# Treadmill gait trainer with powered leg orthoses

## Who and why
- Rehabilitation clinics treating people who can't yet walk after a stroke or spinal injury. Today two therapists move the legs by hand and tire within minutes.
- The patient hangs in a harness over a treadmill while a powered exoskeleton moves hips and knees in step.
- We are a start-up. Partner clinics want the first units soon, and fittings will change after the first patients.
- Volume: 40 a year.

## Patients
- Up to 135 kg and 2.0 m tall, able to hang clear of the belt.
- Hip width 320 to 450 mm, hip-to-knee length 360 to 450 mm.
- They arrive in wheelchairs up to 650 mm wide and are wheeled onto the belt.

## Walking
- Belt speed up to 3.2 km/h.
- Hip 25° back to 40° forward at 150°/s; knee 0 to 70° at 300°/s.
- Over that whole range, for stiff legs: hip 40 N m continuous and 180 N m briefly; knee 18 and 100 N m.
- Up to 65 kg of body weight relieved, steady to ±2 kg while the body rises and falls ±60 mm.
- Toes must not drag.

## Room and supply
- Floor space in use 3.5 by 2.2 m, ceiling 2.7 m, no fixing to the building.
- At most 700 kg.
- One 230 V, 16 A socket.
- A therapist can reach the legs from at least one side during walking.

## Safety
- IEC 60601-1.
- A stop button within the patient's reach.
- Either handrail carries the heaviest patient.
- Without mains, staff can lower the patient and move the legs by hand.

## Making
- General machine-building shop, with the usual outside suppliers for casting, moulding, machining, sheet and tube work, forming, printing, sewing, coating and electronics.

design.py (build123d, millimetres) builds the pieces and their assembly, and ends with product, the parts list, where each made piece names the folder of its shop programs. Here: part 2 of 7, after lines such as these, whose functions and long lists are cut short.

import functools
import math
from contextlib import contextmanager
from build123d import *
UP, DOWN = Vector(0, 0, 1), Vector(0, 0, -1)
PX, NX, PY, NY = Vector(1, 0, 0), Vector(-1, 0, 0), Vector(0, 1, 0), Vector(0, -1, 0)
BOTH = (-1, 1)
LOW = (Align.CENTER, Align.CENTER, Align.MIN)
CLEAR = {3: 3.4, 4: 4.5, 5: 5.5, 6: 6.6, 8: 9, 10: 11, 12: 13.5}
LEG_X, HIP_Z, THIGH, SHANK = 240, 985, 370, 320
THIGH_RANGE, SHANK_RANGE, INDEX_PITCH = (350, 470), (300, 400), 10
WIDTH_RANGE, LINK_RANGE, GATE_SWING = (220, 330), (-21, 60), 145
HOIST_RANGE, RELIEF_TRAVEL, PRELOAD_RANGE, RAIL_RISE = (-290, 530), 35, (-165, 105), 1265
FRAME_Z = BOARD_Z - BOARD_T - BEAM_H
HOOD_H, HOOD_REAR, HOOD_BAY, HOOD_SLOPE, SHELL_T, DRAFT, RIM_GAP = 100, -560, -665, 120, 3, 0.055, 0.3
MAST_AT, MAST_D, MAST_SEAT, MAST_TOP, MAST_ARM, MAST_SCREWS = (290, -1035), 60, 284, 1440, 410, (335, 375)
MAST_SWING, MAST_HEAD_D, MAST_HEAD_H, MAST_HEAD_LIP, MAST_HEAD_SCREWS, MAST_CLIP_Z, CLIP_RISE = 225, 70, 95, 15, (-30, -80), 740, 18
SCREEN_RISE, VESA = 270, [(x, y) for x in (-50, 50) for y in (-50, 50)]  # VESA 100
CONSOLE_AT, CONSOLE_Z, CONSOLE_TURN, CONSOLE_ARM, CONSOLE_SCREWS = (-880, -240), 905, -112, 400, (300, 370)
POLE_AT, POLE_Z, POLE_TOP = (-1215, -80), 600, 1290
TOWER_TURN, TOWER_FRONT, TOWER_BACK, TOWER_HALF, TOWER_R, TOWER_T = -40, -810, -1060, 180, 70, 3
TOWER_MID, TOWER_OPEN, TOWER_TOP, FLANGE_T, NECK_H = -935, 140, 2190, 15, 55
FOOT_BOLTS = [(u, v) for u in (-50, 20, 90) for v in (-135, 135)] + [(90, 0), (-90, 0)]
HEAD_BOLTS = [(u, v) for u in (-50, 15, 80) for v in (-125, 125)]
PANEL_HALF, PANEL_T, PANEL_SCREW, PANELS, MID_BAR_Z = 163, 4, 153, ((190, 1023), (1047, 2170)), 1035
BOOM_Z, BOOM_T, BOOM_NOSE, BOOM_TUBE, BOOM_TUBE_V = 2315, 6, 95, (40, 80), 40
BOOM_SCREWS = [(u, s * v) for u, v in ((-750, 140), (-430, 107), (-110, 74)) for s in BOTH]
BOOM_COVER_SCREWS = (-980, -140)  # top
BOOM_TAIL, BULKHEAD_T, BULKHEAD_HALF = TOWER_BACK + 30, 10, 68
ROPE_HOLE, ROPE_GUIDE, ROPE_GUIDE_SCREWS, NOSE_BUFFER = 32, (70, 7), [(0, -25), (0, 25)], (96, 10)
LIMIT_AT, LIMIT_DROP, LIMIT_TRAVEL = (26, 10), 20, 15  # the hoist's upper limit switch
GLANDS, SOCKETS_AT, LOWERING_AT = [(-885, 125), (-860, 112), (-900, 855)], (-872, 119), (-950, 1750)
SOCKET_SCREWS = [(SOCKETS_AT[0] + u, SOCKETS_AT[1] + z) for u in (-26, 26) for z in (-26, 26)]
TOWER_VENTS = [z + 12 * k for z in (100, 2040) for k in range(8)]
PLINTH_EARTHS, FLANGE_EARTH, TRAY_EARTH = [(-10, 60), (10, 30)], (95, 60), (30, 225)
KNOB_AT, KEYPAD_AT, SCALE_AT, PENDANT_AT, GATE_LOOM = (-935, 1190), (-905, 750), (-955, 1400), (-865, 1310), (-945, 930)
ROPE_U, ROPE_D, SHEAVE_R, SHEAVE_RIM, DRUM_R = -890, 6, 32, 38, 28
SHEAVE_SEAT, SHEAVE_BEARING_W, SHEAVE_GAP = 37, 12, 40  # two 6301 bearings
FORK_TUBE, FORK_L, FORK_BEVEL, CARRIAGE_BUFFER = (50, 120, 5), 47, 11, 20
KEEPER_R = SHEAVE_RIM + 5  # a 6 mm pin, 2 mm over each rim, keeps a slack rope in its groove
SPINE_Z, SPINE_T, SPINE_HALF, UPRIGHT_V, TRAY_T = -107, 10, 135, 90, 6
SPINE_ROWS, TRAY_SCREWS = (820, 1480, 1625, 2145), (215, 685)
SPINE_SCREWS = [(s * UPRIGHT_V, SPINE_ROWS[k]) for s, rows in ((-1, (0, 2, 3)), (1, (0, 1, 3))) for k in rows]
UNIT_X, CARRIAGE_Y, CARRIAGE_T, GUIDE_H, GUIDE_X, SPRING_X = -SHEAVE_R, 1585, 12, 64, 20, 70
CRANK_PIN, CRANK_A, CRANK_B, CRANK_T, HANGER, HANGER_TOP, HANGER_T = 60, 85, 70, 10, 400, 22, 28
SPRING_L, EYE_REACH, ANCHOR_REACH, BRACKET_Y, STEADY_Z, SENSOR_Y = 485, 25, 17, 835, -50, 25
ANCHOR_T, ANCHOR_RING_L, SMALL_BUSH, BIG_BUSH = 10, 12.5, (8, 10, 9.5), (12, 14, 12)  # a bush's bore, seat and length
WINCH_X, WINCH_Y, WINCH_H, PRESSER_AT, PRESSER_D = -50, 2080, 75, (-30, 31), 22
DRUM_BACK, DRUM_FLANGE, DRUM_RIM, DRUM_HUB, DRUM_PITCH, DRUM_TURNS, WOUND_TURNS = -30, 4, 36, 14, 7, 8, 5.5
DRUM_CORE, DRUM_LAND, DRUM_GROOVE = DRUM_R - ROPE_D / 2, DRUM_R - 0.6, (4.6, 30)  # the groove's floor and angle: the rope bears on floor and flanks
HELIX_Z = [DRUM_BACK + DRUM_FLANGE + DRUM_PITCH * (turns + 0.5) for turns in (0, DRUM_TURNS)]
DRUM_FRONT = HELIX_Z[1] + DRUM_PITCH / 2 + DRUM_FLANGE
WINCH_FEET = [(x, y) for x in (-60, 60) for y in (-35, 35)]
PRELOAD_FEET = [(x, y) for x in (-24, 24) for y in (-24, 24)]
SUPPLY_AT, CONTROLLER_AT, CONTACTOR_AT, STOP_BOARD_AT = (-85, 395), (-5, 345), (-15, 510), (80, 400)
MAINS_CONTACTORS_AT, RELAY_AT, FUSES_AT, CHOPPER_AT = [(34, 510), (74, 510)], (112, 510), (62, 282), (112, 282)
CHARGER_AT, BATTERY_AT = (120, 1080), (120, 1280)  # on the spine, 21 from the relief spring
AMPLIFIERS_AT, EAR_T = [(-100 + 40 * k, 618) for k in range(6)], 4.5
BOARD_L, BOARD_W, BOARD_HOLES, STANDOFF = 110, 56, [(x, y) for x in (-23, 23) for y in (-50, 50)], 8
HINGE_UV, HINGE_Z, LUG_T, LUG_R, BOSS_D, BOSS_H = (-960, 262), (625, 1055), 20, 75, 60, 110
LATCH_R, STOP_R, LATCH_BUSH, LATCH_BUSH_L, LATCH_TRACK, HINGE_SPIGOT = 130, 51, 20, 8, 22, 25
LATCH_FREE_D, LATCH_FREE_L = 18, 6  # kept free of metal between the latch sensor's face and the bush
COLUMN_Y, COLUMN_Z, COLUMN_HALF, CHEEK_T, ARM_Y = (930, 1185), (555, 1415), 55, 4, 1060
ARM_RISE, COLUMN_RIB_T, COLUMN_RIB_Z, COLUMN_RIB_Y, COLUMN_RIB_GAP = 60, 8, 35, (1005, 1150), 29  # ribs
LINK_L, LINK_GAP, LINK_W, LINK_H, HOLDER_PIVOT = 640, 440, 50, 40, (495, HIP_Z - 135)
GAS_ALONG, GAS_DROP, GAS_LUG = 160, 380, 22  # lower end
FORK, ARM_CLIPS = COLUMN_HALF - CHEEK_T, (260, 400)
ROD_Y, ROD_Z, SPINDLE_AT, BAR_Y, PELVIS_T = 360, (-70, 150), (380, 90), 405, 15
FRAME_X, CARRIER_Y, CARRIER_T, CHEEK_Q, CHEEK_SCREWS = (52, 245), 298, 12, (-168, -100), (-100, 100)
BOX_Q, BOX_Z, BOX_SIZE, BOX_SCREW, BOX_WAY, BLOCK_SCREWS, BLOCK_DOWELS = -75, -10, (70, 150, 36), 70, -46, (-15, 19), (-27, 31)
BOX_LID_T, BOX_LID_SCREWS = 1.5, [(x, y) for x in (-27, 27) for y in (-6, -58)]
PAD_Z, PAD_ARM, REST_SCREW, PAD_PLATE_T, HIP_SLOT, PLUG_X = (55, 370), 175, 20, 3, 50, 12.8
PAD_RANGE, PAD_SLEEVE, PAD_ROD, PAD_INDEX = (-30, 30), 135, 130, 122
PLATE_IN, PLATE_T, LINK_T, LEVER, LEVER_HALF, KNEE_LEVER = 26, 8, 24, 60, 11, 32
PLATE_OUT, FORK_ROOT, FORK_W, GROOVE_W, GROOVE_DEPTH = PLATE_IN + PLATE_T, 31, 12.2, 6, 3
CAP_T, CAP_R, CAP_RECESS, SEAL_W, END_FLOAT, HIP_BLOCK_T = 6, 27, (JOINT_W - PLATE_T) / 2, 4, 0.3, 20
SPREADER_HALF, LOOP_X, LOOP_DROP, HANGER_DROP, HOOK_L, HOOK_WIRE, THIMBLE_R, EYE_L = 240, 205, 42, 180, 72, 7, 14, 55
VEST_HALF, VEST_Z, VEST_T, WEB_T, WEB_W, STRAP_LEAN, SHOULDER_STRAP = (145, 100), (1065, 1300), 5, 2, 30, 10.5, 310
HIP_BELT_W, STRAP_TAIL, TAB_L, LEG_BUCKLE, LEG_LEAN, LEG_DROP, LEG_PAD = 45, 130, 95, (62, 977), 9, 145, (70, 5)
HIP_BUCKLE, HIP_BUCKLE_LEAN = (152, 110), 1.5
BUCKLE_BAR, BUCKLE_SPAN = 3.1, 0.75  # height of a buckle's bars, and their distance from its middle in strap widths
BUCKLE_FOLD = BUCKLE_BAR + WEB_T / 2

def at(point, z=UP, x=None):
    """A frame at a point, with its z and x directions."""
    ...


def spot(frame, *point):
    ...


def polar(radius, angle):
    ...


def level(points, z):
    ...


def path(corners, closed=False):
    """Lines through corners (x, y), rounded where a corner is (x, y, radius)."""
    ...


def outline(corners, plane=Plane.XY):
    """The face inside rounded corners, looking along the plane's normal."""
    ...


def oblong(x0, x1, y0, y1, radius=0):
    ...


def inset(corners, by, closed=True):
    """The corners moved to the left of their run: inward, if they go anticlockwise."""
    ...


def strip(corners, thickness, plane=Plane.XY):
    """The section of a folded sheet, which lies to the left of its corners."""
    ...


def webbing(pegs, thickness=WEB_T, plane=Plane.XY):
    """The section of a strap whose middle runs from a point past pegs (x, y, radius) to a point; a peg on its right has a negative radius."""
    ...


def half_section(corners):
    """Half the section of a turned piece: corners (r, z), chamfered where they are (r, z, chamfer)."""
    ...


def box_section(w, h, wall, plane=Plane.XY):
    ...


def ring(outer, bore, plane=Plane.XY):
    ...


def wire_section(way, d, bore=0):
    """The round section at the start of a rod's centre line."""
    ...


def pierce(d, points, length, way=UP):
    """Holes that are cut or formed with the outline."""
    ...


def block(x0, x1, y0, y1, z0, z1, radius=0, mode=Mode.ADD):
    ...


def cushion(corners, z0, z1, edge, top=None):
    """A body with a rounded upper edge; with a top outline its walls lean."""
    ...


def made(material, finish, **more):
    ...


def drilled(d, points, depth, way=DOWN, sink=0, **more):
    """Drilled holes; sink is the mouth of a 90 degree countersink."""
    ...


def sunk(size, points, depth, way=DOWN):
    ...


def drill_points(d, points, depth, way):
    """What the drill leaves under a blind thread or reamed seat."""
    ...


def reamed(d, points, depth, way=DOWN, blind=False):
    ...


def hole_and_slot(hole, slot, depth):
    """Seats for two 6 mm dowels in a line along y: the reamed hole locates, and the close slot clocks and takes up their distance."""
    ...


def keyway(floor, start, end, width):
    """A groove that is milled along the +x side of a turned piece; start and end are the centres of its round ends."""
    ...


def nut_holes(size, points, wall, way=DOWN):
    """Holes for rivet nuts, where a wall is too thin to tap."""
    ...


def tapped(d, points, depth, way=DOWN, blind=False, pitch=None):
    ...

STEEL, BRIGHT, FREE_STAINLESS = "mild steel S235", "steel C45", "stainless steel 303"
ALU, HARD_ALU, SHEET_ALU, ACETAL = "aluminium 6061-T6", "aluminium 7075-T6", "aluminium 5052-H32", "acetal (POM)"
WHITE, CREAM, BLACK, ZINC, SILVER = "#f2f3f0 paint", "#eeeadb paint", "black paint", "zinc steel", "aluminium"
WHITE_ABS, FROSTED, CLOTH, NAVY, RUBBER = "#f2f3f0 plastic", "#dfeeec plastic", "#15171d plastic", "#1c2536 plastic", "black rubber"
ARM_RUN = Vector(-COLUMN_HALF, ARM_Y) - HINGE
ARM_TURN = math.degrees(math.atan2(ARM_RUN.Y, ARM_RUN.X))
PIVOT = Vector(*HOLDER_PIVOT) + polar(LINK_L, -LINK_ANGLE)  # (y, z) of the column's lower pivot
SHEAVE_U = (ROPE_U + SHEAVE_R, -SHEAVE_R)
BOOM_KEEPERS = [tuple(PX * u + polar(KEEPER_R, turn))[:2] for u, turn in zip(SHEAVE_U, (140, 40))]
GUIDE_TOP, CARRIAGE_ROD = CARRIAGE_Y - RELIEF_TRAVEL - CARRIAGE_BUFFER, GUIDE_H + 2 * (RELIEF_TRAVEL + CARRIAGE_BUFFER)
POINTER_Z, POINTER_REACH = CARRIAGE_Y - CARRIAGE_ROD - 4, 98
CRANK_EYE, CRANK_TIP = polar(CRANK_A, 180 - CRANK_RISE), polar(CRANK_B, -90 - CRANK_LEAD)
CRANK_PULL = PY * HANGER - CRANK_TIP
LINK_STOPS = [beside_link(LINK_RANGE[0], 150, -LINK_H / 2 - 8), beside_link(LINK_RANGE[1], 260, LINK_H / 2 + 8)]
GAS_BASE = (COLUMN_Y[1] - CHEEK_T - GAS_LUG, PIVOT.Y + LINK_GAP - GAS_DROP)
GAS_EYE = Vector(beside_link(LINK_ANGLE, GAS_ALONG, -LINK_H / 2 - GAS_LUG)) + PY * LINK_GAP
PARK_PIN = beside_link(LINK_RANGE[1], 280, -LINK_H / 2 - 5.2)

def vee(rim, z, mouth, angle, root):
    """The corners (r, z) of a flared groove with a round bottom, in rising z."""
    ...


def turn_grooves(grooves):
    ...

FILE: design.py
@made(ALU, "chrome")
def make_mast_ring():
    with BuildPart() as trim:
        revolve(half_section([(30.3, 0), (44, 0), (44, 6), (34, 40, 1), (30.3, 40)]), Axis.Z)
    return trim.part


@made(STEEL, WHITE)
def make_mast():
    with BuildPart() as mast:
        extrude(ring(MAST_D, MAST_D - 6), MAST_TOP - MAST_HEAD_LIP - MAST_SEAT)
        drilled(CLEAR[6], [(MAST_D / 2, 0, z - MAST_SEAT) for z in MAST_SCREWS], 4, NX)
        tapped(3, [(MAST_D / 2, 0, MAST_CLIP_Z - MAST_SEAT)], 4, NX)
    return mast.part


@made(STEEL, WHITE)
def make_mast_head():
    r, bore, neck = MAST_HEAD_D / 2, MAST_D / 2 + 0.3, MAST_D / 2 - 3
    with BuildPart() as head:
        revolve(half_section([(bore, -MAST_HEAD_H, 1), (r, -MAST_HEAD_H, 1), (r, 0, 2), (neck, 0), (neck, -MAST_HEAD_LIP), (bore, -MAST_HEAD_LIP)]), Axis.Z)
        tapped(5, [(-r, 0, z) for z in MAST_HEAD_SCREWS], 6, PX)  # set screws that hold the arm's swing
    return head.part


@made(STEEL, WHITE)
def make_mast_arm():
    with BuildPart() as arm:
        extrude(box_section(40, 60, 3, Plane.YZ.offset(30)), MAST_ARM - 53)
        drilled(MAST_HEAD_D, [(0, 0, 30)], 60)  # notched to the tubes
        drilled(BOSS_D, [(MAST_ARM, 0, 30)], 60)
    return arm.part


@made(STEEL, WHITE)
def make_swivel_boss():
    with BuildPart() as swivel:
        revolve(half_section([(13, 0, 1), (BOSS_D / 2, 0, 2), (BOSS_D / 2, 70, 2), (6.75, 70), (6.75, 20), (13, 20)]), Axis.Z)
    return swivel.part


@made(STEEL, WHITE)
def make_screen_bracket():
    top, neck, half = SCREEN_RISE + 125, 45, 130
    side = [(neck, -10), (neck, 45), (half, 125, 20), (half, top, 20)]
    with BuildPart() as bracket:
        extrude(strip([(-70, top), (-70, 0, 15), (35, 0)], 5, Plane.YZ), half, both=True)
        extrude(outline(side + [(-x, *rest) for x, *rest in side[::-1]], Plane.XZ), 80, both=True, mode=Mode.INTERSECT)
        pierce(CLEAR[4], [(x, -70, SCREEN_RISE + z) for x, z in VESA], 5, PY)
        pierce(CLEAR[12], [(0, 0)], 5)
    return bracket.part


@made(STEEL, WHITE)
def make_console_lug():
    reach = -CONSOLE_AT[1] - TOWER_HALF
    with BuildPart() as lug:
        extrude(outline([(-32, -32, 32), (32, -32, 32), (32, reach), (-32, reach)]), LUG_T)
        tapped(12, [(0, 0, LUG_T)], LUG_T)
    return lug.part


@made(STEEL, WHITE)
def make_console_arm():
    with BuildPart() as arm:
        extrude(box_section(40, 60, 3, Plane.YZ.offset(23)), CONSOLE_ARM - 23)
        drilled(BOSS_D, [(0, 0, 30)], 60)
        nut_holes(6, [(x, 0, 30) for x in CONSOLE_SCREWS], 3)
    return arm.part


@made("ABS", WHITE_ABS)
def make_console_tray():
    with BuildPart() as tray:
        extrude(outline([(215, -300, 30), (460, -300, 30), (460, 90, 40), (370, 250, 25), (215, 60, 60)]), 25)
        block(235, 440, -280, 50, 10, 25, 12, Mode.SUBTRACT)
        sunk(6, [(x, 0, 10) for x in CONSOLE_SCREWS], 10)
        drilled(CLEAR[4], [(337 + x, y - 115, 10) for x, y in VESA], 10)
        drilled(16, [(260, -60, 10)], 10)
    return tray.part


@made(STEEL, WHITE)
def make_pole_bracket():
    with BuildPart() as bracket:
        extrude(box_section(60, 60, 3, Plane.YZ.offset(-45)), 45 + TOWER_BACK - POLE_AT[0])
        drilled(10, [(0, 0, 30)], 3)  # vent
    return bracket.part


@made(STEEL, WHITE)
def make_pole():
    with BuildPart() as pole:
        extrude(ring(48, 44), POLE_TOP - POLE_Z - 30)
    return pole.part


# ---------------------------------------------------------------- tower and boom
def tower_plan(by=0):
    front, back = TOWER_FRONT - TOWER_MID, TOWER_BACK - TOWER_MID
    corners = inset([(front, TOWER_HALF, 7), (back, TOWER_HALF, TOWER_R), (back, -TOWER_HALF, TOWER_R), (front, -TOWER_HALF, 7)], by)
    return [(u, v, max(radius, 7)) for u, v, radius in corners]


def tower_section(gap, by=0):
    plan = tower_plan(by)
    return strip([(plan[0][0], gap), *plan, (plan[0][0], -gap)], TOWER_T)


def panel_screws(low, high):
    return [(s * PANEL_SCREW, z) for s in BOTH for z in (low + 30, (low + high) / 2, high - 30)]


FRONT_SCREWS = [p for span in PANELS for p in panel_screws(*span)] + [(s * PANEL_SCREW, MID_BAR_Z) for s in BOTH]
SIDE_SCREWS = [(u, z + s * span) for (u, z), span in ((KEYPAD_AT, 51), (SCALE_AT, 115), (PENDANT_AT, 81), (LOWERING_AT, 41)) for s in BOTH]


@made(STEEL, WHITE)
def make_tower_shell():
    side = lambda u, z, v=-TOWER_HALF: (u - TOWER_MID, v, z - FRAME_Z)
    with BuildPart() as shell:
        extrude(tower_section(TOWER_OPEN), TOWER_TOP - FRAME_Z)
        pierce(40, [side(*GATE_LOOM, TOWER_HALF)], TOWER_T, NY)
        pierce(10, [side(*KEYPAD_AT)], TOWER_T, PY)
        pierce(27, [side(*LOWERING_AT)], TOWER_T, PY)
        pierce(CLEAR[4], [side(*p) for p in SOCKET_SCREWS], TOWER_T, PY)
        pierce(16.2, [side(*p) for p in GLANDS], TOWER_T, PY)
        with Locations(side(SCALE_AT[0], POINTER_Z)):
            Box(10, 10, 2 * (RELIEF_TRAVEL + CARRIAGE_BUFFER), mode=Mode.SUBTRACT)
        with Locations(*[side(TOWER_BACK, z, 0) for z in TOWER_VENTS]):
            Box(10, 120, 4, mode=Mode.SUBTRACT)
        nut_holes(5, [(TOWER_FRONT - TOWER_MID, v, z - FRAME_Z) for v, z in FRONT_SCREWS], TOWER_T, NX)
        nut_holes(6, [side(*KNOB_AT)], TOWER_T, PY)
        nut_holes(4, [side(*p) for p in SIDE_SCREWS], TOWER_T, PY)
    return shell.part


@made(STEEL, WHITE)
def make_tower_upright():
    with BuildPart() as bar:
        Box(50, 16, TOWER_TOP - FRAME_Z - 2 * FLANGE_T, align=LOW)
        tapped(8, [(25, 0, z - FRAME_Z - FLANGE_T) for z in SPINE_ROWS], 14, NX, True)
        tapped(5, [(25, 0, z - FRAME_Z - FLANGE_T) for z in TRAY_SCREWS], 9, NX, True)
    return bar.part


@made(STEEL, WHITE)
def make_lug_doubler():
    with BuildPart() as plate:  # backs the shell behind a lug
        block(-80, 80, -60, 60, 0, 8, 10)
    return plate.part


@made(STEEL, ZINC)
def make_socket_plate():
    """Lies behind the shell at the tower's foot, and holds the sockets of pendant and stop button."""
    u, z = SOCKETS_AT
    with BuildPart() as plate:
        block(u - 34, u + 34, z - 34, z + 34, -6, 0, 4)
        tapped(4, level(SOCKET_SCREWS, 0), 6)
        tapped(16, level(GLANDS[:2], 0), 6, pitch=1)
    return plate.part


def flange_plate():
    extrude(outline(tower_plan(TOWER_T + 0.1)), FLANGE_T)
    block(-60, 65, -95, 95, 0, FLANGE_T, 20, Mode.SUBTRACT)


@made(STEEL, WHITE)
def make_foot_flange():
    with BuildPart() as flange:
        flange_plate()
        drilled(CLEAR[12], level(FOOT_BOLTS, FLANGE_T), FLANGE_T)
        tapped(6, level([FLANGE_EARTH], FLANGE_T), FLANGE_T)
    return flange.part


@made(STEEL, WHITE)
def make_head_flange():
    with BuildPart() as flange:
        flange_plate()
        tapped(12, level(HEAD_BOLTS, FLANGE_T), FLANGE_T)
    return flange.part


@made(STEEL, WHITE)
def make_boom_flange():
    with BuildPart() as flange:
        flange_plate()
        drilled(CLEAR[12], level(HEAD_BOLTS, FLANGE_T), FLANGE_T)
    return flange.part


@made(STEEL, "#aeb8b6 paint")
def make_tower_neck():
    with BuildPart() as neck:
        extrude(tower_section(0.2, TOWER_T), NECK_H)
    return neck.part


@made(STEEL, WHITE)
def make_boom_collar():
    with BuildPart() as collar:
        extrude(tower_section(0.2), BOOM_Z - TOWER_TOP - NECK_H)
    return collar.part


def tower_panel(low, high):
    with BuildPart() as panel:
        block(-PANEL_HALF, PANEL_HALF, 0, high - low, 0, PANEL_T, 4)
        pierce(6, [(v, z - low) for v, z in panel_screws(low, high)], PANEL_T)
    return panel.part


@made("acrylic", FROSTED)
def make_lower_panel():
    return tower_panel(*PANELS[0])


@made("acrylic", FROSTED)
def make_upper_panel():
    return tower_panel(*PANELS[1])


@made(STEEL, WHITE)
def make_panel_bar():
    with BuildPart() as bar:
        block(-172, 172, -10, 10, 0, PANEL_T, 2)
        pierce(CLEAR[5], [(s * PANEL_SCREW, 0) for s in BOTH], PANEL_T)
    return bar.part


def boom_plan():
    tip = BOOM_NOSE * (1 - (TOWER_HALF - BOOM_NOSE) / -TOWER_FRONT)
    return [(TOWER_BACK, -TOWER_HALF, TOWER_R), (TOWER_FRONT + 30, -TOWER_HALF, 400), (BOOM_NOSE, -tip, 90),
            (BOOM_NOSE, tip, 90), (TOWER_FRONT + 30, TOWER_HALF, 400), (TOWER_BACK, TOWER_HALF, TOWER_R)]


BOOM_PANEL = [(-780, -160, 4), (-80, -88, 4), (-80, 88, 4), (-780, 160, 4)]


@made(STEEL, WHITE)
def make_boom_plate():
    with BuildPart() as plate:
        extrude(outline(boom_plan()), BOOM_T)
        extrude(outline([(u, v, 15) for u, v, _ in inset(BOOM_PANEL, 32)]), BOOM_T, mode=Mode.SUBTRACT)
        block(TOWER_MID - 75, TOWER_MID + 102, -148, 148, 0, BOOM_T, 15, Mode.SUBTRACT)
        block(BOOM_TAIL - BULKHEAD_T - 0.3, BOOM_TAIL + 0.3, -BULKHEAD_HALF - 0.3, BULKHEAD_HALF + 0.3, 0, BOOM_T, mode=Mode.SUBTRACT)
        pierce(ROPE_HOLE, [(0, 0)], BOOM_T)
        tapped(5, level(BOOM_SCREWS, BOOM_T), BOOM_T)
        tapped(4, level(ROPE_GUIDE_SCREWS, BOOM_T), BOOM_T)
        tapped(12, level([LIMIT_AT], BOOM_T), BOOM_T, pitch=1)
    return plate.part


@made(STEEL, WHITE)
def make_boom_bulkhead():
    """Ties the tubes' tails down to the flange, through the plate"""
    side = [(140, TOWER_TOP + NECK_H + FLANGE_T - BOOM_Z), (140, 0), (BULKHEAD_HALF, 0), (BULKHEAD_HALF, BOOM_T + BOOM_TUBE[1] - 6, 5)]
    with BuildPart() as plate:
        extrude(outline(side + [(-v, *rest) for v, *rest in side[::-1]]), BULKHEAD_T)
    return plate.part


@made(STEEL, WHITE)
def make_boom_tube():
    w, h = BOOM_TUBE
    with BuildPart() as tube:
        extrude(box_section(w, h, 3, Plane.YZ.offset(BOOM_TAIL)), 20 - BOOM_TAIL)
        drilled(22, [(u, w / 2, 0) for u in SHEAVE_U], w, NY)
        drilled(6, [(u, w / 2, z) for u, z in BOOM_KEEPERS], w, NY)
        nut_holes(5, [(u, 0, h / 2) for u in BOOM_COVER_SCREWS], 3)
    return tube.part


@made(STEEL, WHITE)
def make_crush_sleeve():
    half = BOOM_TUBE[0] / 2
    return turned([(6.2, -half), (10.95, -half, 0.5), (10.95, half, 0.5), (6.2, half)])


@made("acrylic", FROSTED)
def make_boom_panel():
    with BuildPart() as panel:
        extrude(outline(BOOM_PANEL), PANEL_T)
        pierce(6, BOOM_SCREWS, PANEL_T)
    return panel.part


def boom_body(wall, bottom=0):
    height = BOOM_TUBE[1] + SHELL_T - wall
    return cushion(inset(boom_plan(), wall + DRAFT * bottom), bottom, height, 24 - wall, inset(boom_plan(), wall + DRAFT * height))


@made("ABS", WHITE_ABS)
def make_boom_cover():
    with BuildPart() as cover:
        add(boom_body(0, RIM_GAP))
        add(boom_body(SHELL_T), mode=Mode.SUBTRACT)
        drilled(6, [(u, s * BOOM_TUBE_V, BOOM_TUBE[1] + SHELL_T) for u in BOOM_COVER_SCREWS for s in BOTH], SHELL_T)
    return cover.part


@made(ACETAL, "black plastic")
def make_rope_guide():
    """Its flared bore takes the rope's spliced eye."""
    (d, t), spigot = ROPE_GUIDE, ROPE_HOLE / 2 - 0.2
    with BuildPart() as guide:
        revolve(half_section([(12, -t, 3), (d / 2, -t, 1), (d / 2, 0), (spigot, 0), (spigot, BOOM_T - 1, 1), (12, BOOM_T - 1, 1)]), Axis.Z)
        sunk(4, level(ROPE_GUIDE_SCREWS, -t), t, UP)
        drilled(8, level([LIMIT_AT], -t), t, UP)
    return guide.part


@made("rubber", RUBBER)
def make_nose_buffer():
    """Catches the spreader behind the limit switch."""
    with BuildPart() as buffer:
        extrude(ring(NOSE_BUFFER[0], ROPE_GUIDE[0] + 1), NOSE_BUFFER[1])
    return buffer.part


def rope_groove(rim, pitch_r):
    """Flared by 40 degrees, with a bottom that fits the rope."""
    root, flank = ROPE_D / 2 + 0.2, math.radians(20)
    apex = pitch_r - ROPE_D / 2 + root - root / math.sin(flank)
    return [vee(rim, 0, 2 * (rim - apex) * math.tan(flank), 40, root)]


SHEAVE_GROOVE, THIMBLE_GROOVE = rope_groove(SHEAVE_RIM, SHEAVE_R), rope_groove(THIMBLE_R + 4, THIMBLE_R)


@made(ALU, SILVER)
def make_rope_sheave():
    seat, half = SHEAVE_SEAT / 2 - 0.005, SHEAVE_BEARING_W + 3
    with BuildPart() as sheave:  # seat of two 6301 bearings: 8.4 kN, against 2.65 under the hanging patient
        revolve(half_section([(16, -half), (SHEAVE_RIM, -half, 0.5), (SHEAVE_RIM, half, 0.5), (seat, half, 0.5), (seat, -SHEAVE_BEARING_W), (16, -SHEAVE_BEARING_W)]), Axis.Z)
        turn_grooves(SHEAVE_GROOVE)
    return sheave.part


@made(SHEET_ALU, SILVER)
def make_relief_scale():
    with BuildPart() as plate:
        block(-12, 12, -125, 125, 0, 2, 3)
        pierce(CLEAR[4], [(0, s * 115) for s in BOTH], 2)
        block(-2, 2, *[POINTER_Z - SCALE_AT[1] + s * (RELIEF_TRAVEL + 5) for s in BOTH], 0, 2, 1, Mode.SUBTRACT)  # shows the carriage's pointer
    return plate.part


# ---------------------------------------------------------------- relief unit
def ears(centre, span):
    return [(centre[0], centre[1] + s * span) for s in BOTH]


BRACKET_SCREWS = [(UNIT_X + s * 30, y) for s in BOTH for y in (BRACKET_Y - 15, GUIDE_TOP - 12, GUIDE_TOP - GUIDE_H + 12)]
HANGER_AT = (UNIT_X + CRANK_PIN - CRANK_EYE.X, CARRIAGE_Y + CARRIAGE_T / 2 - CRANK_EYE.Y + HANGER + HANGER_TOP)


@made(STEEL, ZINC)
def make_spine_plate():
    with BuildPart() as plate:
        block(-SPINE_HALF, SPINE_HALF, SPINE_ROWS[0] - 25, SPINE_ROWS[-1] + 25, 0, SPINE_T, 8)
        for low, high in ((930, 1400), (1660, 1990)):
            block(-60, 60, low, high, 0, SPINE_T, 20, Mode.SUBTRACT)
        drilled(CLEAR[8], level(SPINE_SCREWS + BRACKET_SCREWS, SPINE_T), SPINE_T)
        sunk(8, level([HANGER_AT], 0), SPINE_T, UP)
        tapped(8, [(WINCH_X + x, WINCH_Y + y, SPINE_T) for x, y in WINCH_FEET], SPINE_T)
        tapped(4, level(ears(CHARGER_AT, 76) + ears(BATTERY_AT, 76), SPINE_T), SPINE_T)
    return plate.part


@made(SHEET_ALU, SILVER)
def make_electronics_tray():
    small = [CONTACTOR_AT, *MAINS_CONTACTORS_AT, RELAY_AT, FUSES_AT, CHOPPER_AT]
    units = ears(SUPPLY_AT, 146) + ears(CONTROLLER_AT, 106) + [p for a in small for p in ears(a, 41)] + [p for a in AMPLIFIERS_AT for p in ears(a, 51)]
    with BuildPart() as tray:
        block(-SPINE_HALF, SPINE_HALF, TRAY_SCREWS[0] - 15, TRAY_SCREWS[1] + 15, 0, TRAY_T, 8)
        drilled(CLEAR[5], [(s * UPRIGHT_V, y, TRAY_T) for s in BOTH for y in TRAY_SCREWS], TRAY_T)
        tapped(6, level([TRAY_EARTH], TRAY_T), TRAY_T)
        tapped(4, level(units, TRAY_T), TRAY_T)
        tapped(3, [(STOP_BOARD_AT[0] + x, STOP_BOARD_AT[1] + y, TRAY_T) for x, y in BOARD_HOLES], TRAY_T)
    return tray.part


def circuit_board():
    with BuildPart() as board:
        Box(BOARD_W, BOARD_L, 1.6, align=LOW)
        pierce(3.2, BOARD_HOLES, 1.6)
    return board.part


@made("FR4", "green plastic")
def make_stop_board():
    return circuit_board()


@made("FR4", "green plastic")
def make_force_board():
    return circuit_board()


# The unit's level plates have x across the tower and y toward the spine.
@made(ALU, SILVER)
def make_guide_block():
    with BuildPart() as guide:
        extrude(outline([(-40, -18, 6), (40, -18, 6), (40, -SPINE_Z), (-40, -SPINE_Z)]), GUIDE_H)
        reamed(24, [(s * GUIDE_X, 0, GUIDE_H) for s in BOTH], GUIDE_H)
        drilled(CLEAR[8], [(0, -STEADY_Z, GUIDE_H)], GUIDE_H)
        drilled(13, [(0, SENSOR_Y, GUIDE_H)], GUIDE_H - 20, flat=True)
        tapped(12, [(0, SENSOR_Y, 0)], 20, UP, pitch=1)
        tapped(8, [(s * 30, -SPINE_Z, z) for s in BOTH for z in (12, GUIDE_H - 12)], 20, NY, True)
    return guide.part


def tapped_rod(d, length, size, depth):
    with BuildPart() as rod:
        revolve(half_section([(0, 0), (d / 2, 0, 0.5), (d / 2, length, 0.5), (0, length)]), Axis.Z)
        tapped(size, [(0, 0, length)], depth, DOWN, True)
        tapped(size, [(0, 0, 0)], depth, UP, True)
    return rod.part


@made("hardened shaft steel", "chrome")
def make_carriage_rod():
    return tapped_rod(16, CARRIAGE_ROD, 8, 18)


@made("hardened shaft steel", "chrome")
def make_steady_rod():
    return tapped_rod(20, GUIDE_TOP - GUIDE_H - BRACKET_Y, 8, 18)


@made(STEEL, ZINC)
def make_pulley_plate():
    with BuildPart() as plate:
        block(-88, 88, -30, 30, 0, CARRIAGE_T, 4)
        drilled(CLEAR[8], [(s * GUIDE_X, 0, CARRIAGE_T) for s in BOTH], CARRIAGE_T)
        tapped(8, [(s * SPRING_X, 0, CARRIAGE_T) for s in BOTH], CARRIAGE_T)
        tapped(6, [(CRANK_PIN, -30, CARRIAGE_T / 2)], 13, PY, True)
    return plate.part

@made(STEEL, ZINC)
def make_pulley_fork():
    """Box tube, sawn narrow at the top: both falls of the rope pass it by 16."""
    w, h, wall = FORK_TUBE
    taper = h / 2 * math.tan(math.radians(FORK_BEVEL))
    side = [(FORK_L / 2 + taper, -h / 2), (FORK_L / 2 - taper, h / 2)]
    with BuildPart() as fork:
        extrude(box_section(w, h, wall, Plane.YZ), FORK_L, both=True)
        extrude(outline(side + [(-x, z) for x, z in side[::-1]], Plane.XZ), w, both=True, mode=Mode.INTERSECT)
        drilled(12.2, [(0, w / 2, 0)], w, NY)
        drilled(6, [(0, w / 2, -KEEPER_R)], w, NY)
        drilled(CLEAR[8], [(s * GUIDE_X, 0, -h / 2) for s in BOTH], wall, UP)
    return fork.part


@made(STEEL, ZINC)
def make_stop_plate():
    """Its arm carries the pointer."""
    x, y = -POINTER_REACH, ROPE_U - SCALE_AT[0]
    with BuildPart() as plate:
        extrude(outline([(36, -16, 4), (36, 16, 4), (-20, 16, 4), (-20, y + 7, 10), (x, y + 7, 2), (x, y - 7, 2), (-36, y - 7, 4), (-36, -16, 4)]), 8)
        pierce(CLEAR[8], [(s * GUIDE_X, 0) for s in BOTH], 8)
        tapped(5, [(x, y, 4)], 13, PX, True)
    return plate.part


@made(ALU, SILVER)
def make_spring_plate():
    with BuildPart() as plate:
        extrude(outline([(-85, -24, 8), (85, -24, 8), (85, 18, 8), (20, 70, 12), (-20, 70, 12), (-85, 18, 8)]), 25)
        reamed(23, [(0, -STEADY_Z, 25)], 25)
        drilled(24.2, [(0, 0, 25)], 25)
        tapped(8, [(s * SPRING_X, 0, 25) for s in BOTH], 16, DOWN, True)
        tapped(5, [(s * 18, 0, 0) for s in BOTH], 13, UP, True)
    return plate.part


@made(ALU, SILVER)
def make_preload_bracket():
    with BuildPart() as bracket:
        extrude(outline([(-40, -36, 6), (40, -36, 6), (40, -SPINE_Z), (-40, -SPINE_Z)]), 30)
        drilled(20, [(0, 0, 30)], 30)
        drilled(CLEAR[8], [(0, -STEADY_Z, 30)], 30)
        sunk(6, level(PRELOAD_FEET, 30), 30)
        tapped(8, [(s * 30, -SPINE_Z, 15) for s in BOTH], 20, NY, True)
    return bracket.part


@made(STEEL, ZINC)
def make_bell_crank():
    end = lambda arm: [(*tuple(arm + arm.normalized() * 12 + UP.cross(arm).normalized() * 11 * s)[:2], 10) for s in BOTH]
    with BuildPart() as crank:
        extrude(outline([(20, 9, 14), *end(CRANK_EYE), (-20, -9, 6), *end(CRANK_TIP)]), CRANK_T)
        reamed(SMALL_BUSH[1], level([CRANK_EYE], CRANK_T), CRANK_T)
        reamed(12, [(0, 0, CRANK_T)], CRANK_T)
        tapped(8, level([CRANK_TIP], CRANK_T), CRANK_T)
    return crank.part


@made(BRIGHT, ZINC)
def make_crank_pin():
    """Pressed into the crank up to its head."""
    end = -HANGER_T - 2.3
    with BuildPart() as pin:
        revolve(half_section([(0, end), (5.98, end, 0.5), (5.98, 0), (6.02, 1), (6.02, CRANK_T), (9, CRANK_T), (9, CRANK_T + 2, 0.5), (0, CRANK_T + 2)]), Axis.Z)
        tapped(6, [(0, 0, end)], 14, UP, True)
    return pin.part


@made(ALU, SILVER)
def make_hanging_link():
    """Deep enough for two bushes an eye, as the spring pulls beside it."""
    with BuildPart() as link:
        block(-12, 12, -12, HANGER + HANGER_TOP + 12, 0, HANGER_T, 10)
        reamed(BIG_BUSH[1], [(0, 0, HANGER_T)], HANGER_T)
        reamed(SMALL_BUSH[1], [(0, HANGER + HANGER_TOP, HANGER_T)], HANGER_T)
        tapped(8, [(0, HANGER, HANGER_T)], HANGER_T)
    return link.part


@made(BRIGHT, ZINC)
def make_link_post():
    length = -SPINE_Z - 0.1
    with BuildPart() as post:
        revolve(half_section([(0, 0), (11, 0, 0.5), (11, length, 2), (0, length)]), Axis.Z)
        tapped(6, [(0, 0, length)], 13, DOWN, True)
        tapped(8, [(0, 0, 0)], 25, UP, True)
    return post.part


RELIEF_SPRING = {"wire": 6, "outer": 56, "active_coils": 40, "free_length": 340, "fitted_length": SPRING_L}  # 2.65 N/mm
CRANK_SPRING = {"wire": 4.5, "outer": 33, "active_coils": 46, "free_length": 262, "fitted_length": round(CRANK_PULL.length - 2 * ANCHOR_REACH, 1)}  # 3.9 N/mm, 660 N


@made(STEEL, ZINC)
def make_spring_anchor():
    with BuildPart() as anchor:
        extrude(outline([(-14, -12, 11), (14, -12, 11), (7, ANCHOR_REACH + 6, 5), (-7, ANCHOR_REACH + 6, 5)]), ANCHOR_T)
        reamed(BIG_BUSH[1], [(0, 0, ANCHOR_T)], ANCHOR_T)
        for z, way in ((ANCHOR_T, DOWN), (0, UP)):  # countersunk from both sides, for the curve of the spring's hook
            drilled(7, [(0, ANCHOR_REACH - 0.7, z)], ANCHOR_T / 2, way, 11)
    return anchor.part


def coil(spring):
    with BuildPart() as tube:
        extrude(ring(spring["outer"], spring["outer"] - 2 * spring["wire"]), spring["fitted_length"])
    return tube.part


@made("spring steel", "blackened steel")
def make_relief_spring():
    return coil(RELIEF_SPRING)


@made("spring steel", "blackened steel")
def make_crank_spring():
    return coil(CRANK_SPRING)


@made(BRIGHT, ZINC)
def make_winch_drum():
    """A left-hand groove lays the rope in one layer, at under 3 degrees of fleet; two turns always stay on it."""
    back, front, relief = DRUM_BACK + DRUM_FLANGE, DRUM_FRONT - DRUM_FLANGE, DRUM_CORE - 0.5
    barrel = [(relief, back), (relief, back + DRUM_PITCH), (DRUM_LAND, back + DRUM_PITCH), (DRUM_LAND, front - DRUM_PITCH), (relief, front - DRUM_PITCH), (relief, front)]
    floor = DRUM_GROOVE[0] / 2
    mouth = floor + (DRUM_R - DRUM_CORE) * math.tan(math.radians(DRUM_GROOVE[1] / 2))
    with BuildPart() as groove:  # straight flanks for a round bottom
        with BuildLine():
            Helix(DRUM_PITCH, DRUM_PITCH, DRUM_R, lefthand=True)
        sweep(outline([(DRUM_CORE, -floor), (DRUM_R, -mouth), (DRUM_R, mouth), (DRUM_CORE, floor)], Plane.XZ), is_frenet=True)
    with BuildPart() as drum:
        revolve(half_section([(9, DRUM_BACK, 0.5), (DRUM_RIM, DRUM_BACK, 1), (DRUM_RIM, back), *barrel, (DRUM_RIM, front), (DRUM_RIM, DRUM_FRONT, 1),
                              (20, DRUM_FRONT), (20, DRUM_FRONT + DRUM_HUB, 1), (9, DRUM_FRONT + DRUM_HUB, 0.5)]), Axis.Z)
        tapped(6, [(20, 0, DRUM_FRONT + DRUM_HUB / 2)], 9, NX)
        drilled(6.5, [(0, -29, DRUM_FRONT)], DRUM_FLANGE, sink=10)  # the rope is knotted behind the flange
        block(0, 11.8, -3, 3, DRUM_BACK, DRUM_FRONT + DRUM_HUB, mode=Mode.SUBTRACT)  # DIN 6885 keyway
        for turn in range(DRUM_TURNS):
            add(Pos(0, 0, HELIX_Z[0] + turn * DRUM_PITCH) * groove.part, mode=Mode.SUBTRACT)
    return drum.part


@made(ACETAL, "white plastic")
def make_presser_roller():
    """Runs between the drum's flanges, 1 over the rope, and keeps a slack rope in its groove."""
    back, front = DRUM_BACK + DRUM_FLANGE + 0.5, DRUM_FRONT - DRUM_FLANGE - 0.5
    return turned([(4.1, back, 0.5), (PRESSER_D / 2, back, 1), (PRESSER_D / 2, front, 1), (4.1, front, 0.5)])


# ---------------------------------------------------------------- spreader and harness
@made(STEEL, BLACK)
def make_spreader_tube():
    with BuildPart() as tube:
        extrude(box_section(50, 50, 3, Plane.YZ), SPREADER_HALF, both=True)
        drilled(34, [(0, 0, 25)], 3)  # way for the rope's eye
        drilled(8.2, [(0, 25, 0)], 50, NY)
    return tube.part


STRAP_LOOP = [(-30, 0), (-30, -LOOP_DROP + 10, 12), (30, -LOOP_DROP + 10, 12), (30, 0)]


@made(STEEL, BLACK)
def make_spreader_loop():
    line = path(STRAP_LOOP)
    with BuildPart() as loop:
        sweep(wire_section(line, 8), line)
    return loop.part


@made(ALU, SILVER)
def make_rope_thimble():
    """Lies inside the spreader, in the rope's spliced eye, so that the eye takes none of the hoist's height"""
    side = [(4.1, 21.8), (9, 21.8, 0.5), (9, 8), (THIMBLE_R + 4, 8, 0.5)]
    with BuildPart() as thimble:
        revolve(half_section(side + [(r, -z, *rest) for r, z, *rest in side[::-1]]), Axis.Z)
        turn_grooves(THIMBLE_GROOVE)
    return thimble.part


def sewn_eye(x, y, across, along):
    """Webbing that comes along one side of a hook's bar at (x, y), goes round it and is stitched back on itself."""
    r = HOOK_WIRE / 2 + WEB_T
    corners = [(r, r, r), (-r, r, r), (-r, -6, 8), (r - 2 * WEB_T - 0.2, -36, 0)]
    return [(x + across * u, y + along * v, radius) for u, v, radius in corners]


HOOK_Y = VEST_HALF[1] - HOOK_WIRE / 2


@made("fabric", CLOTH)
def make_hanger_strap():
    """Lies over the spreader's loop, and has an eye at each end."""
    y, knee, crown = VEST_HALF[1] + WEB_T, HANGER_DROP - 45, 4 + WEB_T
    spread = math.atan2(y, knee) - math.asin(crown / math.hypot(y, knee))
    with BuildPart() as strap:
        section = [*sewn_eye(HOOK_Y, -HANGER_DROP, 1, -1)[::-1], (y, -knee, 20), (0, crown / math.sin(spread), crown), (-y, -knee, 20),
                   *sewn_eye(-HOOK_Y, -HANGER_DROP, -1, -1)]
        extrude(strip(section, WEB_T, Plane.YZ), WEB_W / 2, both=True)
    return strap.part


@made("fabric", CLOTH)
def make_shoulder_strap():
    """From its eye down through the buckle, with a tail to adjust it."""
    y, r = HOOK_WIRE / 2 + WEB_T, BUCKLE_BAR
    fold = [(y + 2 * r, STRAP_TAIL - SHOULDER_STRAP), (y + 2 * r, -SHOULDER_STRAP - r, r), (y, -SHOULDER_STRAP - r, r)]
    with BuildPart() as strap:
        extrude(strip(fold + sewn_eye(0, 0, 1, 1), WEB_T, Plane.YZ), WEB_W / 2, both=True)
    return strap.part


@made("fabric", CLOTH)
def make_buckle_tab():
    """Goes round a buckle's bar, and is stitched back on itself."""
    with BuildPart() as tab:
        extrude(webbing([(TAB_L, -WEB_T / 2), (BUCKLE_SPAN * WEB_W, BUCKLE_BAR, -BUCKLE_FOLD), (TAB_L + 40, WEB_T / 2)], plane=Plane.XZ), WEB_W / 2, both=True)
    return tab.part


def vest_line(by, gap):
    x, y = VEST_HALF[0] + by, VEST_HALF[1] + by
    return [(gap, -y), (x, -y, 60 + by), (x, y, 60 + by), (-x, y, 60 + by), (-x, -y, 60 + by), (-gap, -y)]


@made("fabric", CLOTH)
def make_harness_vest():
    with BuildPart() as vest:
        extrude(strip(vest_line(0, 2), VEST_T), VEST_Z[1] - VEST_Z[0])
    return vest.part


@made("fabric", "#262a33 plastic")
def make_harness_belt():
    with BuildPart() as belt:
        r = BUCKLE_BAR
        x, y, side = BUCKLE_SPAN * WEB_W - r, -VEST_HALF[1] - WEB_T, VEST_HALF[0] + WEB_T + 2 * r
        fold = [(side, -20, 0), (side, y - 2 * r, 68), (x, y - 2 * r, r), (x, y, r)]  # round the buckle's bar; the tails let the girth out to 1150
        extrude(strip(fold + vest_line(WEB_T, x)[1:-1] + [(-u, v, radius) for u, v, radius in fold[::-1]], WEB_T), WEB_W / 2, both=True)
    return belt.part


@made("fabric", NAVY)
def make_hip_belt():
    with BuildPart() as belt:  # the vest's padded hem
        extrude(strip(vest_line(VEST_T, 2), VEST_T), HIP_BELT_W)
    return belt.part


LEG_STRAP_Y = VEST_HALF[1] + VEST_T + WEB_T / 2


def under_leg(by):
    """The pegs round which a leg strap runs from back to front, or what lies by so much inside it."""
    return [(s * (LEG_STRAP_Y - 90), 90 - LEG_DROP, by - 90) for s in (1, -1)]


@made("fabric", NAVY)
def make_leg_strap():
    """From the back of the hip belt under the leg and through its buckle, which is the origin's height."""
    y, z = -LEG_STRAP_Y - BUCKLE_FOLD, -BUCKLE_SPAN * WEB_W
    with BuildPart() as strap:
        extrude(webbing([(LEG_STRAP_Y, VEST_Z[0] + HIP_BELT_W - LEG_BUCKLE[1] - 2), *under_leg(0), (y, z, BUCKLE_FOLD), (y - 6, z - STRAP_TAIL)], plane=Plane.YZ), WEB_W / 2, both=True)
    return strap.part


@made("fabric", CLOTH)
def make_leg_pad():
    width, thickness = LEG_PAD
    by = (WEB_T + thickness) / 2
    with BuildPart() as padding:
        extrude(webbing([(LEG_STRAP_Y - by, 35), *under_leg(by), (by - LEG_STRAP_Y, 70)], thickness, Plane.YZ), width / 2, both=True)
    return padding.part


HIP_CLASP = at((HIP_BUCKLE[0], 0, HIP_Z + HIP_BUCKLE[1]), PX.rotate(Axis.Y, -HIP_BUCKLE_LEAN), UP)  # the left one; its tab is sewn to the vest's middle belt


@made("fabric", NAVY)
def make_hip_strap():
    """A sewn eye through the pad plate's slot, then up through the buckle; its tail lies over the hip cover, and lets out the whole width range."""
    x, r = LEG_X - PLATE_OUT - CAP_T - PAD_PLATE_T / 2, 3.2
    bar = spot(HIP_CLASP, -BUCKLE_SPAN * WEB_W, 0, BUCKLE_BAR)
    tail = [(LEG_X + 66, 48), (LEG_X + 26, 62, 25), (bar.X, bar.Z - HIP_Z, BUCKLE_FOLD)]
    with BuildPart() as strap:
        extrude(webbing(tail + [(x, HIP_SLOT + 4.5, r), (x, HIP_SLOT + 9.5, r), (x - 6, HIP_SLOT + 20, -6), (x - 30, HIP_SLOT + 28)]), WEB_W / 2, both=True)
    return strap.part


# ---------------------------------------------------------------- gate and parallelogram
LATCH_TURN, STOP_TURN, LATCH_T = -25, 45, 16  # angles from the gate's arm
LATCH_HOLES = [polar(LATCH_R, ARM_TURN - TOWER_TURN + LATCH_TURN + a) for a in (0, GATE_SWING)]


def latch_ear(turn, thickness):
    extrude(Rot(0, 0, turn) * outline([(35, -34), (LATCH_R + 26, -26, 24), (LATCH_R + 26, 26, 24), (35, 34)]), thickness)


def lug_plate():
    """Its foot is welded to the flat of the tower's side."""
    reach = HINGE_UV[1] - TOWER_HALF
    extrude(outline([(TOWER_BACK + TOWER_R - HINGE_UV[0], -reach), (LUG_R, -reach), (LUG_R, LUG_R, LUG_R), (-LUG_R, LUG_R, LUG_R), (-LUG_R, -45, 40)]), LUG_T)


@made(STEEL, WHITE)
def make_hinge_lug():
    with BuildPart() as lug:
        lug_plate()
        reamed(HINGE_SPIGOT, [(0, 0, LUG_T)], LUG_T)  # in line with the other lug, after welding
    return lug.part


@made(STEEL, WHITE)
def make_latch_lug():
    """The latch's pin rides on the track between the ears, and drops in at either end"""
    turn = ARM_TURN - TOWER_TURN
    with BuildPart() as lug:
        lug_plate()
        for swing in (0, GATE_SWING):
            latch_ear(turn + LATCH_TURN + swing, LUG_T)
        with BuildSketch():
            SlotArc(Edge.make_circle(LATCH_R, start_angle=turn + LATCH_TURN, end_angle=turn + LATCH_TURN + GATE_SWING), LATCH_TRACK)
        extrude(amount=LUG_T)
        reamed(HINGE_SPIGOT, [(0, 0, LUG_T)], LUG_T)
        reamed(11.98, level([polar(STOP_R, turn + STOP_TURN + GATE_SWING)], LUG_T), LUG_T)
        reamed(LATCH_BUSH, level(LATCH_HOLES, LUG_T), LATCH_BUSH_L, blind=True)
        drilled(LATCH_FREE_D, level(LATCH_HOLES, LUG_T), LATCH_BUSH_L + LATCH_FREE_L, blind=True)
        drill_points(LATCH_FREE_D, level(LATCH_HOLES, LUG_T), LATCH_BUSH_L + LATCH_FREE_L, DOWN)
        tapped(12, level(LATCH_HOLES, 0), 5, UP, pitch=1)  # for the sensor under the shut gate's bush
    return lug.part


@made(BRIGHT, ZINC)
def make_hinge_pin():
    r, foot, top = HINGE_SPIGOT / 2 - 0.02, 0.5 - LUG_T, BOSS_H + 2.3
    with BuildPart() as pin:
        revolve(half_section([(0, foot), (r, foot, 0.5), (r, 0), (15, 0), (15, top, 1), (0, top)]), Axis.Z)
        tapped(12, [(0, 0, top)], 25, DOWN, True)
        tapped(12, [(0, 0, foot)], 25, UP, True)
    return pin.part


@made(STEEL, WHITE)
def make_hinge_cap():
    with BuildPart() as cap:
        extrude(ring(BOSS_D, CLEAR[12]), 4)
    return cap.part


@made(STEEL, WHITE)
def make_gate_boss():
    with BuildPart() as hub:
        revolve(half_section([(15, 0, 1.5), (BOSS_D / 2, 0, 1), (BOSS_D / 2, BOSS_H, 1), (15, BOSS_H, 1.5)]), Axis.Z)
        drilled(32, [(0, 0, BOSS_H)], BOSS_H, bored=True)  # H7, in line with the other boss, after welding
    return hub.part


@made(STEEL, WHITE)
def make_latch_plate():
    play = math.degrees(0.5 / STOP_R)
    with BuildPart() as plate:
        with BuildSketch():
            Circle(LUG_R)
            Circle(BOSS_D / 2 + 0.1, mode=Mode.SUBTRACT)
            slot = Edge.make_circle(STOP_R, start_angle=STOP_TURN + play, end_angle=STOP_TURN + GATE_SWING - play)
            SlotArc(slot, 13, mode=Mode.SUBTRACT)
        extrude(amount=LATCH_T)
        latch_ear(LATCH_TURN, LATCH_T)
        tapped(20, level([polar(LATCH_R, LATCH_TURN)], LATCH_T), LATCH_T, pitch=1.5)  # placed from the bored boss, after welding
    return plate.part


@made(STEEL, WHITE)
def make_gate_arm():
    with BuildPart() as arm:
        extrude(box_section(40, 80, 3, Plane.YZ.offset(23)), ARM_RUN.length)
        split(bisect_by=Plane((ARM_RUN.length, 0, 0), z_dir=polar(1, -ARM_TURN)), keep=Keep.BOTTOM)
        drilled(BOSS_D, [(0, 0, 40)], 80)
        nut_holes(5, [(x - 14, 0, -40) for x in ARM_CLIPS], 3, UP)
    return arm.part


@made(STEEL, CREAM)
def make_column_side():
    with BuildPart() as plate:
        extrude(outline([(COLUMN_Y[0], COLUMN_Z[0], 25), (COLUMN_Y[1], COLUMN_Z[0], 5), (COLUMN_Y[1], COLUMN_Z[1], 5), (COLUMN_Y[0], COLUMN_Z[1], 15)]), CHEEK_T / 2, both=True)
        pierce(CLEAR[8], level([PIVOT, PIVOT + PY * LINK_GAP, *LINK_STOPS], -CHEEK_T / 2), CHEEK_T)
        pierce(22, level([GAS_BASE, GAS_EYE], -CHEEK_T / 2), CHEEK_T)  # way to the gas spring's bolts
        tapped(20, level([PARK_PIN], CHEEK_T / 2), CHEEK_T, pitch=1.5)
    return plate.part


@made(STEEL, CREAM)
def make_column_back():
    with BuildPart() as plate:
        block(-FORK, FORK, 5, COLUMN_Z[1] - COLUMN_Z[0] - 5, 0, CHEEK_T)
    return plate.part


@made(STEEL, CREAM)
def make_column_front():
    with BuildPart() as plate:
        block(-FORK, FORK, 25, 260, 0, CHEEK_T)
    return plate.part


@made(STEEL, CREAM)
def make_column_rib():
    """Backs an arm's top or bottom wall, and takes its moment into the back and both cheeks; the links swing between its legs.
    100 N sideways at the hips then gives 24 MPa in the cheek"""
    tip, throat = COLUMN_RIB_Y
    side = [(COLUMN_RIB_GAP, throat, 18), (COLUMN_RIB_GAP, tip + 35, 30), (FORK - 9, tip, 3), (FORK, tip), (FORK, COLUMN_Y[1] - CHEEK_T)]
    with BuildPart() as rib:
        extrude(outline(side + [(-x, *rest) for x, *rest in side[::-1]]), COLUMN_RIB_T / 2, both=True)
    return rib.part


@made(STEEL, CREAM)
def make_spring_lug():
    with BuildPart() as lug:
        extrude(outline([(-20, -GAS_LUG), (20, -GAS_LUG), (12, 14, 12), (-12, 14, 12)]), 3, both=True)
        drilled(10.2, [(0, 0, 3)], 6)
    return lug.part


@made(STEEL, CREAM)
def make_link_tube():
    with BuildPart() as tube:
        extrude(box_section(LINK_W, LINK_H, 3, Plane.YZ.offset(-25)), LINK_L + 50)
        drilled(25, [(x, LINK_W / 2, 0) for x in (0, LINK_L)], LINK_W, NY)
    return tube.part


@made(STEEL, CREAM)
def make_link_sleeve():
    half = FORK - 1.2
    with BuildPart() as sleeve:
        revolve(half_section([(9, -half, 0.5), (12.45, -half, 0.5), (12.45, half, 0.5), (9, half, 0.5)]), Axis.Z)
    return sleeve.part


@made("hardened shaft steel", "chrome")
def make_link_pin():
    return tapped_rod(16, 2 * FORK, 8, 18)


@made(SHEET_ALU, SILVER)
def make_holder():
    depth = HOLDER_PIVOT[0] - BAR_Y - PELVIS_T
    low = HOLDER_PIVOT[1] - HIP_Z
    with BuildPart() as channel:
        section = [(-COLUMN_HALF, depth + 20), (-COLUMN_HALF, 0, 10), (COLUMN_HALF, 0, 10), (COLUMN_HALF, depth + 20)]
        extrude(strip(section, CHEEK_T, Plane.XY.offset(low - 25)), LINK_GAP + 50)
        pierce(CLEAR[8], [(-COLUMN_HALF, depth, low + z) for z in (0, LINK_GAP)], 2 * COLUMN_HALF, PX)
        pierce(CLEAR[8], [(s * REST_SCREW, 0, z) for s in BOTH for z in ROD_Z], CHEEK_T, PY)
    return channel.part


# ---------------------------------------------------------------- pelvis frame
FRAME_PLATES = (FRAME_X[0] - PELVIS_T / 2, FRAME_X[1] + PELVIS_T / 2)


@made(ALU, SILVER)
def make_pelvis_bar():
    with BuildPart() as bar:
        Box(2 * (FRAME_X[1] + PELVIS_T), 40, PELVIS_T, align=LOW)
        drilled(CLEAR[8], [(s * REST_SCREW, 0, PELVIS_T) for s in BOTH], PELVIS_T)
        sunk(6, [(s * x, y, PELVIS_T) for s in BOTH for x in FRAME_PLATES for y in (-10, 10)], PELVIS_T)
    return bar.part


@made(ALU, SILVER)
def make_frame_plate():
    half = PELVIS_T / 2
    with BuildPart() as plate:
        extrude(outline([(ROD_Y - 20, ROD_Z[0] - 20, 15), (BAR_Y, ROD_Z[0] - 20), (BAR_Y, ROD_Z[1] + 20), (ROD_Y - 20, ROD_Z[1] + 20, 15)]), half, both=True)
        block(ROD_Y - 5, BAR_Y - 15, -40, 60, -half, half, 12, Mode.SUBTRACT)
        drilled(CLEAR[8], [(ROD_Y, z, half) for z in ROD_Z], PELVIS_T)
        reamed(10, level([SPINDLE_AT], half), PELVIS_T)
        tapped(6, [(BAR_Y, z + dz, 0) for z in ROD_Z for dz in (-10, 10)], 13, NX, True)
    return plate.part


@made("hardened shaft steel", "chrome")
def make_pelvis_rod():
    return tapped_rod(20, FRAME_X[1] - FRAME_X[0], 8, 18)


@made(ALU, SILVER)
def make_carrier_cheek():
    half, face = PELVIS_T / 2, CARRIER_Y + CARRIER_T
    with BuildPart() as cheek:
        extrude(outline([(face, -112), (ROD_Y + 22, -95, 20), (ROD_Y + 22, 40, 40), (BAR_Y - 5, 62, 20), (BAR_Y - 5, 120, 20),
                         (ROD_Y + 18, 172, 18), (ROD_Y - 20, 172, 18), (face, 112)]), half, both=True)
        block(face + 18, ROD_Y + 4, -40, 70, -half, half, 12, Mode.SUBTRACT)
        reamed(23, [(ROD_Y, z, half) for z in ROD_Z], PELVIS_T)
        drilled(18.2, level([SPINDLE_AT], half), PELVIS_T)
        tapped(4, level(ears(SPINDLE_AT, 14), half), PELVIS_T)
        tapped(8, [(face, z, 0) for z in CHEEK_SCREWS], 16, PX, True)
    return cheek.part


@made(ALU, SILVER)
def make_carrier_plate():
    """x runs outward from the leg's plane; turned over, it serves the other side."""
    half = CARRIER_T / 2
    with BuildPart() as plate:
        extrude(outline([(CHEEK_Q[0], -112, 4), (-40, -112, 8), (-40, -48, 9), (PLATE_IN, -48, 3), (PLATE_IN, 52, 3), (-40, 52, 9),
                         (-40, 112, 8), (CHEEK_Q[0], 112, 4)]), half, both=True)
        block(-148, -116, -80, 80, -half, half, 12, Mode.SUBTRACT)
        drilled(CLEAR[8], [(q + PELVIS_T / 2, z, half) for q in CHEEK_Q for z in CHEEK_SCREWS] + [(0, z, half) for z in BLOCK_SCREWS], CARRIER_T)
        hole_and_slot(*[(0, z, half) for z in BLOCK_DOWELS], CARRIER_T)
        drilled(CLEAR[4], level(ears((BOX_Q, BOX_Z), BOX_SCREW), half), CARRIER_T)
        tapped(3, [(BOX_Q + x, BOX_Z + y, half) for x, y in BOARD_HOLES], CARRIER_T)
    return plate.part


@made(ALU, "#a39c92 paint")
def make_junction_box():
    w, h, depth = BOX_SIZE
    with BuildPart() as box:
        block(-w / 2, w / 2, -h / 2, h / 2, -depth, 0, 4)
        block(3 - w / 2, w / 2 - 3, 10 - h / 2, h / 2 - 10, 3 - depth, 0, 9, Mode.SUBTRACT)
        block(-20, 20, -55, -12, -depth, 0, 9, Mode.SUBTRACT)  # way to the board's plugs
        tapped(4, level(ears((0, 0), BOX_SCREW), 0), 10, DOWN, True)
        tapped(3, level(BOX_LID_SCREWS, -depth), 3, UP)
        tapped(20, [(s * PLUG_X, -h / 2, -22) for s in BOTH], 10, PY, pitch=1)
        for s in BOTH:
            drilled(18, [(s * w / 2, BOX_WAY, -22)], 3, PX * -s)  # way to the hip
        drilled(18, [(0, 39, -depth)], 3, UP)  # way to the knee
    return box.part


@made(SHEET_ALU, "#a39c92 paint")
def make_junction_lid():
    w, h, _ = BOX_SIZE
    with BuildPart() as lid:
        block(-w / 2, w / 2, -h / 2, 0, 0, BOX_LID_T, 4)
        pierce(CLEAR[3], BOX_LID_SCREWS, BOX_LID_T)
    return lid.part


@made(ALU, SILVER)
def make_carrier_sleeve():
    """Covers the upper rod between a carrier's cheeks."""
    length = CHEEK_Q[1] - CHEEK_Q[0] - PELVIS_T - 0.2
    return turned([(10.2, 0, 0.5), (17, 0, 0.5), (17, length, 0.5), (10.2, length, 0.5)])


@made(ALU, SILVER)
def make_rest_post():
    with BuildPart() as post:
        block(-30, 30, ROD_Z[0] - 20, PAD_Z[1] + 25, 0, PELVIS_T)
        tapped(8, [(s * REST_SCREW, z, PELVIS_T) for s in BOTH for z in ROD_Z], PELVIS_T)
        sunk(8, [(0, z, 0) for z in PAD_Z], PELVIS_T, UP)
    return post.part


@made(ALU, SILVER)
def make_pad_sleeve():
    with BuildPart() as sleeve:
        revolve(half_section([(0, 0), (22, 0, 0.5), (22, PAD_SLEEVE, 1), (0, PAD_SLEEVE)]), Axis.Z)
        drilled(32, [(0, 0, PAD_SLEEVE)], PAD_SLEEVE - (PAD_ARM - PAD_ROD + PAD_RANGE[0]), flat=True)
        tapped(8, [(0, 0, 0)], PAD_ARM - PAD_ROD + PAD_RANGE[0], UP)
        tapped(12, [(-22, 0, PAD_INDEX)], 8, PX, pitch=1.5)
        tapped(5, [(22, 0, PAD_INDEX)], 7, NX)
    return sleeve.part


PAD_GROOVE = (13, PAD_INDEX - PAD_RANGE[1] + 0.5, PAD_INDEX - PAD_RANGE[0] + 1, GROOVE_W)


@made(ALU, SILVER)
def make_pad_arm():
    """Slides in its sleeve, to bring the patient's hips onto the drives' axis."""
    with BuildPart() as rod:
        revolve(half_section([(0, PAD_ARM - PAD_ROD), (15.9, PAD_ARM - PAD_ROD, 1), (15.9, PAD_ARM, 0.5), (0, PAD_ARM)]), Axis.Z)
        keyway(*PAD_GROOVE)
        tapped(8, [(0, 0, PAD_ARM)], 14, DOWN, True)
        drilled(6.1, [(-15.9, 0, PAD_INDEX - out) for out in range(PAD_RANGE[0], PAD_RANGE[1] + 1, INDEX_PITCH)], 32, PX)
    return rod.part


@made(SHEET_ALU, BLACK)
def make_back_plate():
    with BuildPart() as plate:
        block(-112, 112, -112, 112, 0, 6, 22)
        sunk(8, [(0, 0, 6)], 6)
    return plate.part


@made(SHEET_ALU, BLACK)
def make_shoulder_plate():
    with BuildPart() as plate:
        block(-54, 54, -72, 72, 0, 6, 20)
        sunk(8, [(0, 0, 6)], 6)
    return plate.part


def pad(w, h, depth, radius):
    plan = oblong(-w / 2, w / 2, -h / 2, h / 2, radius)
    with BuildPart() as foam:  # integral-skin foam, 2 degrees of draft
        extrude(outline(plan), depth, taper=2)
        fillet(foam.faces().sort_by(Axis.Z)[-1].edges(), 12)
    return foam.part


@made("foam", RUBBER)
def make_back_pad():
    return pad(230, 230, 70, 25)


@made("foam", RUBBER)
def make_shoulder_pad():
    return pad(112, 148, 45, 22)


@made("foam", RUBBER)
def make_hip_pad():
    return pad(90, 90, 32, 30)
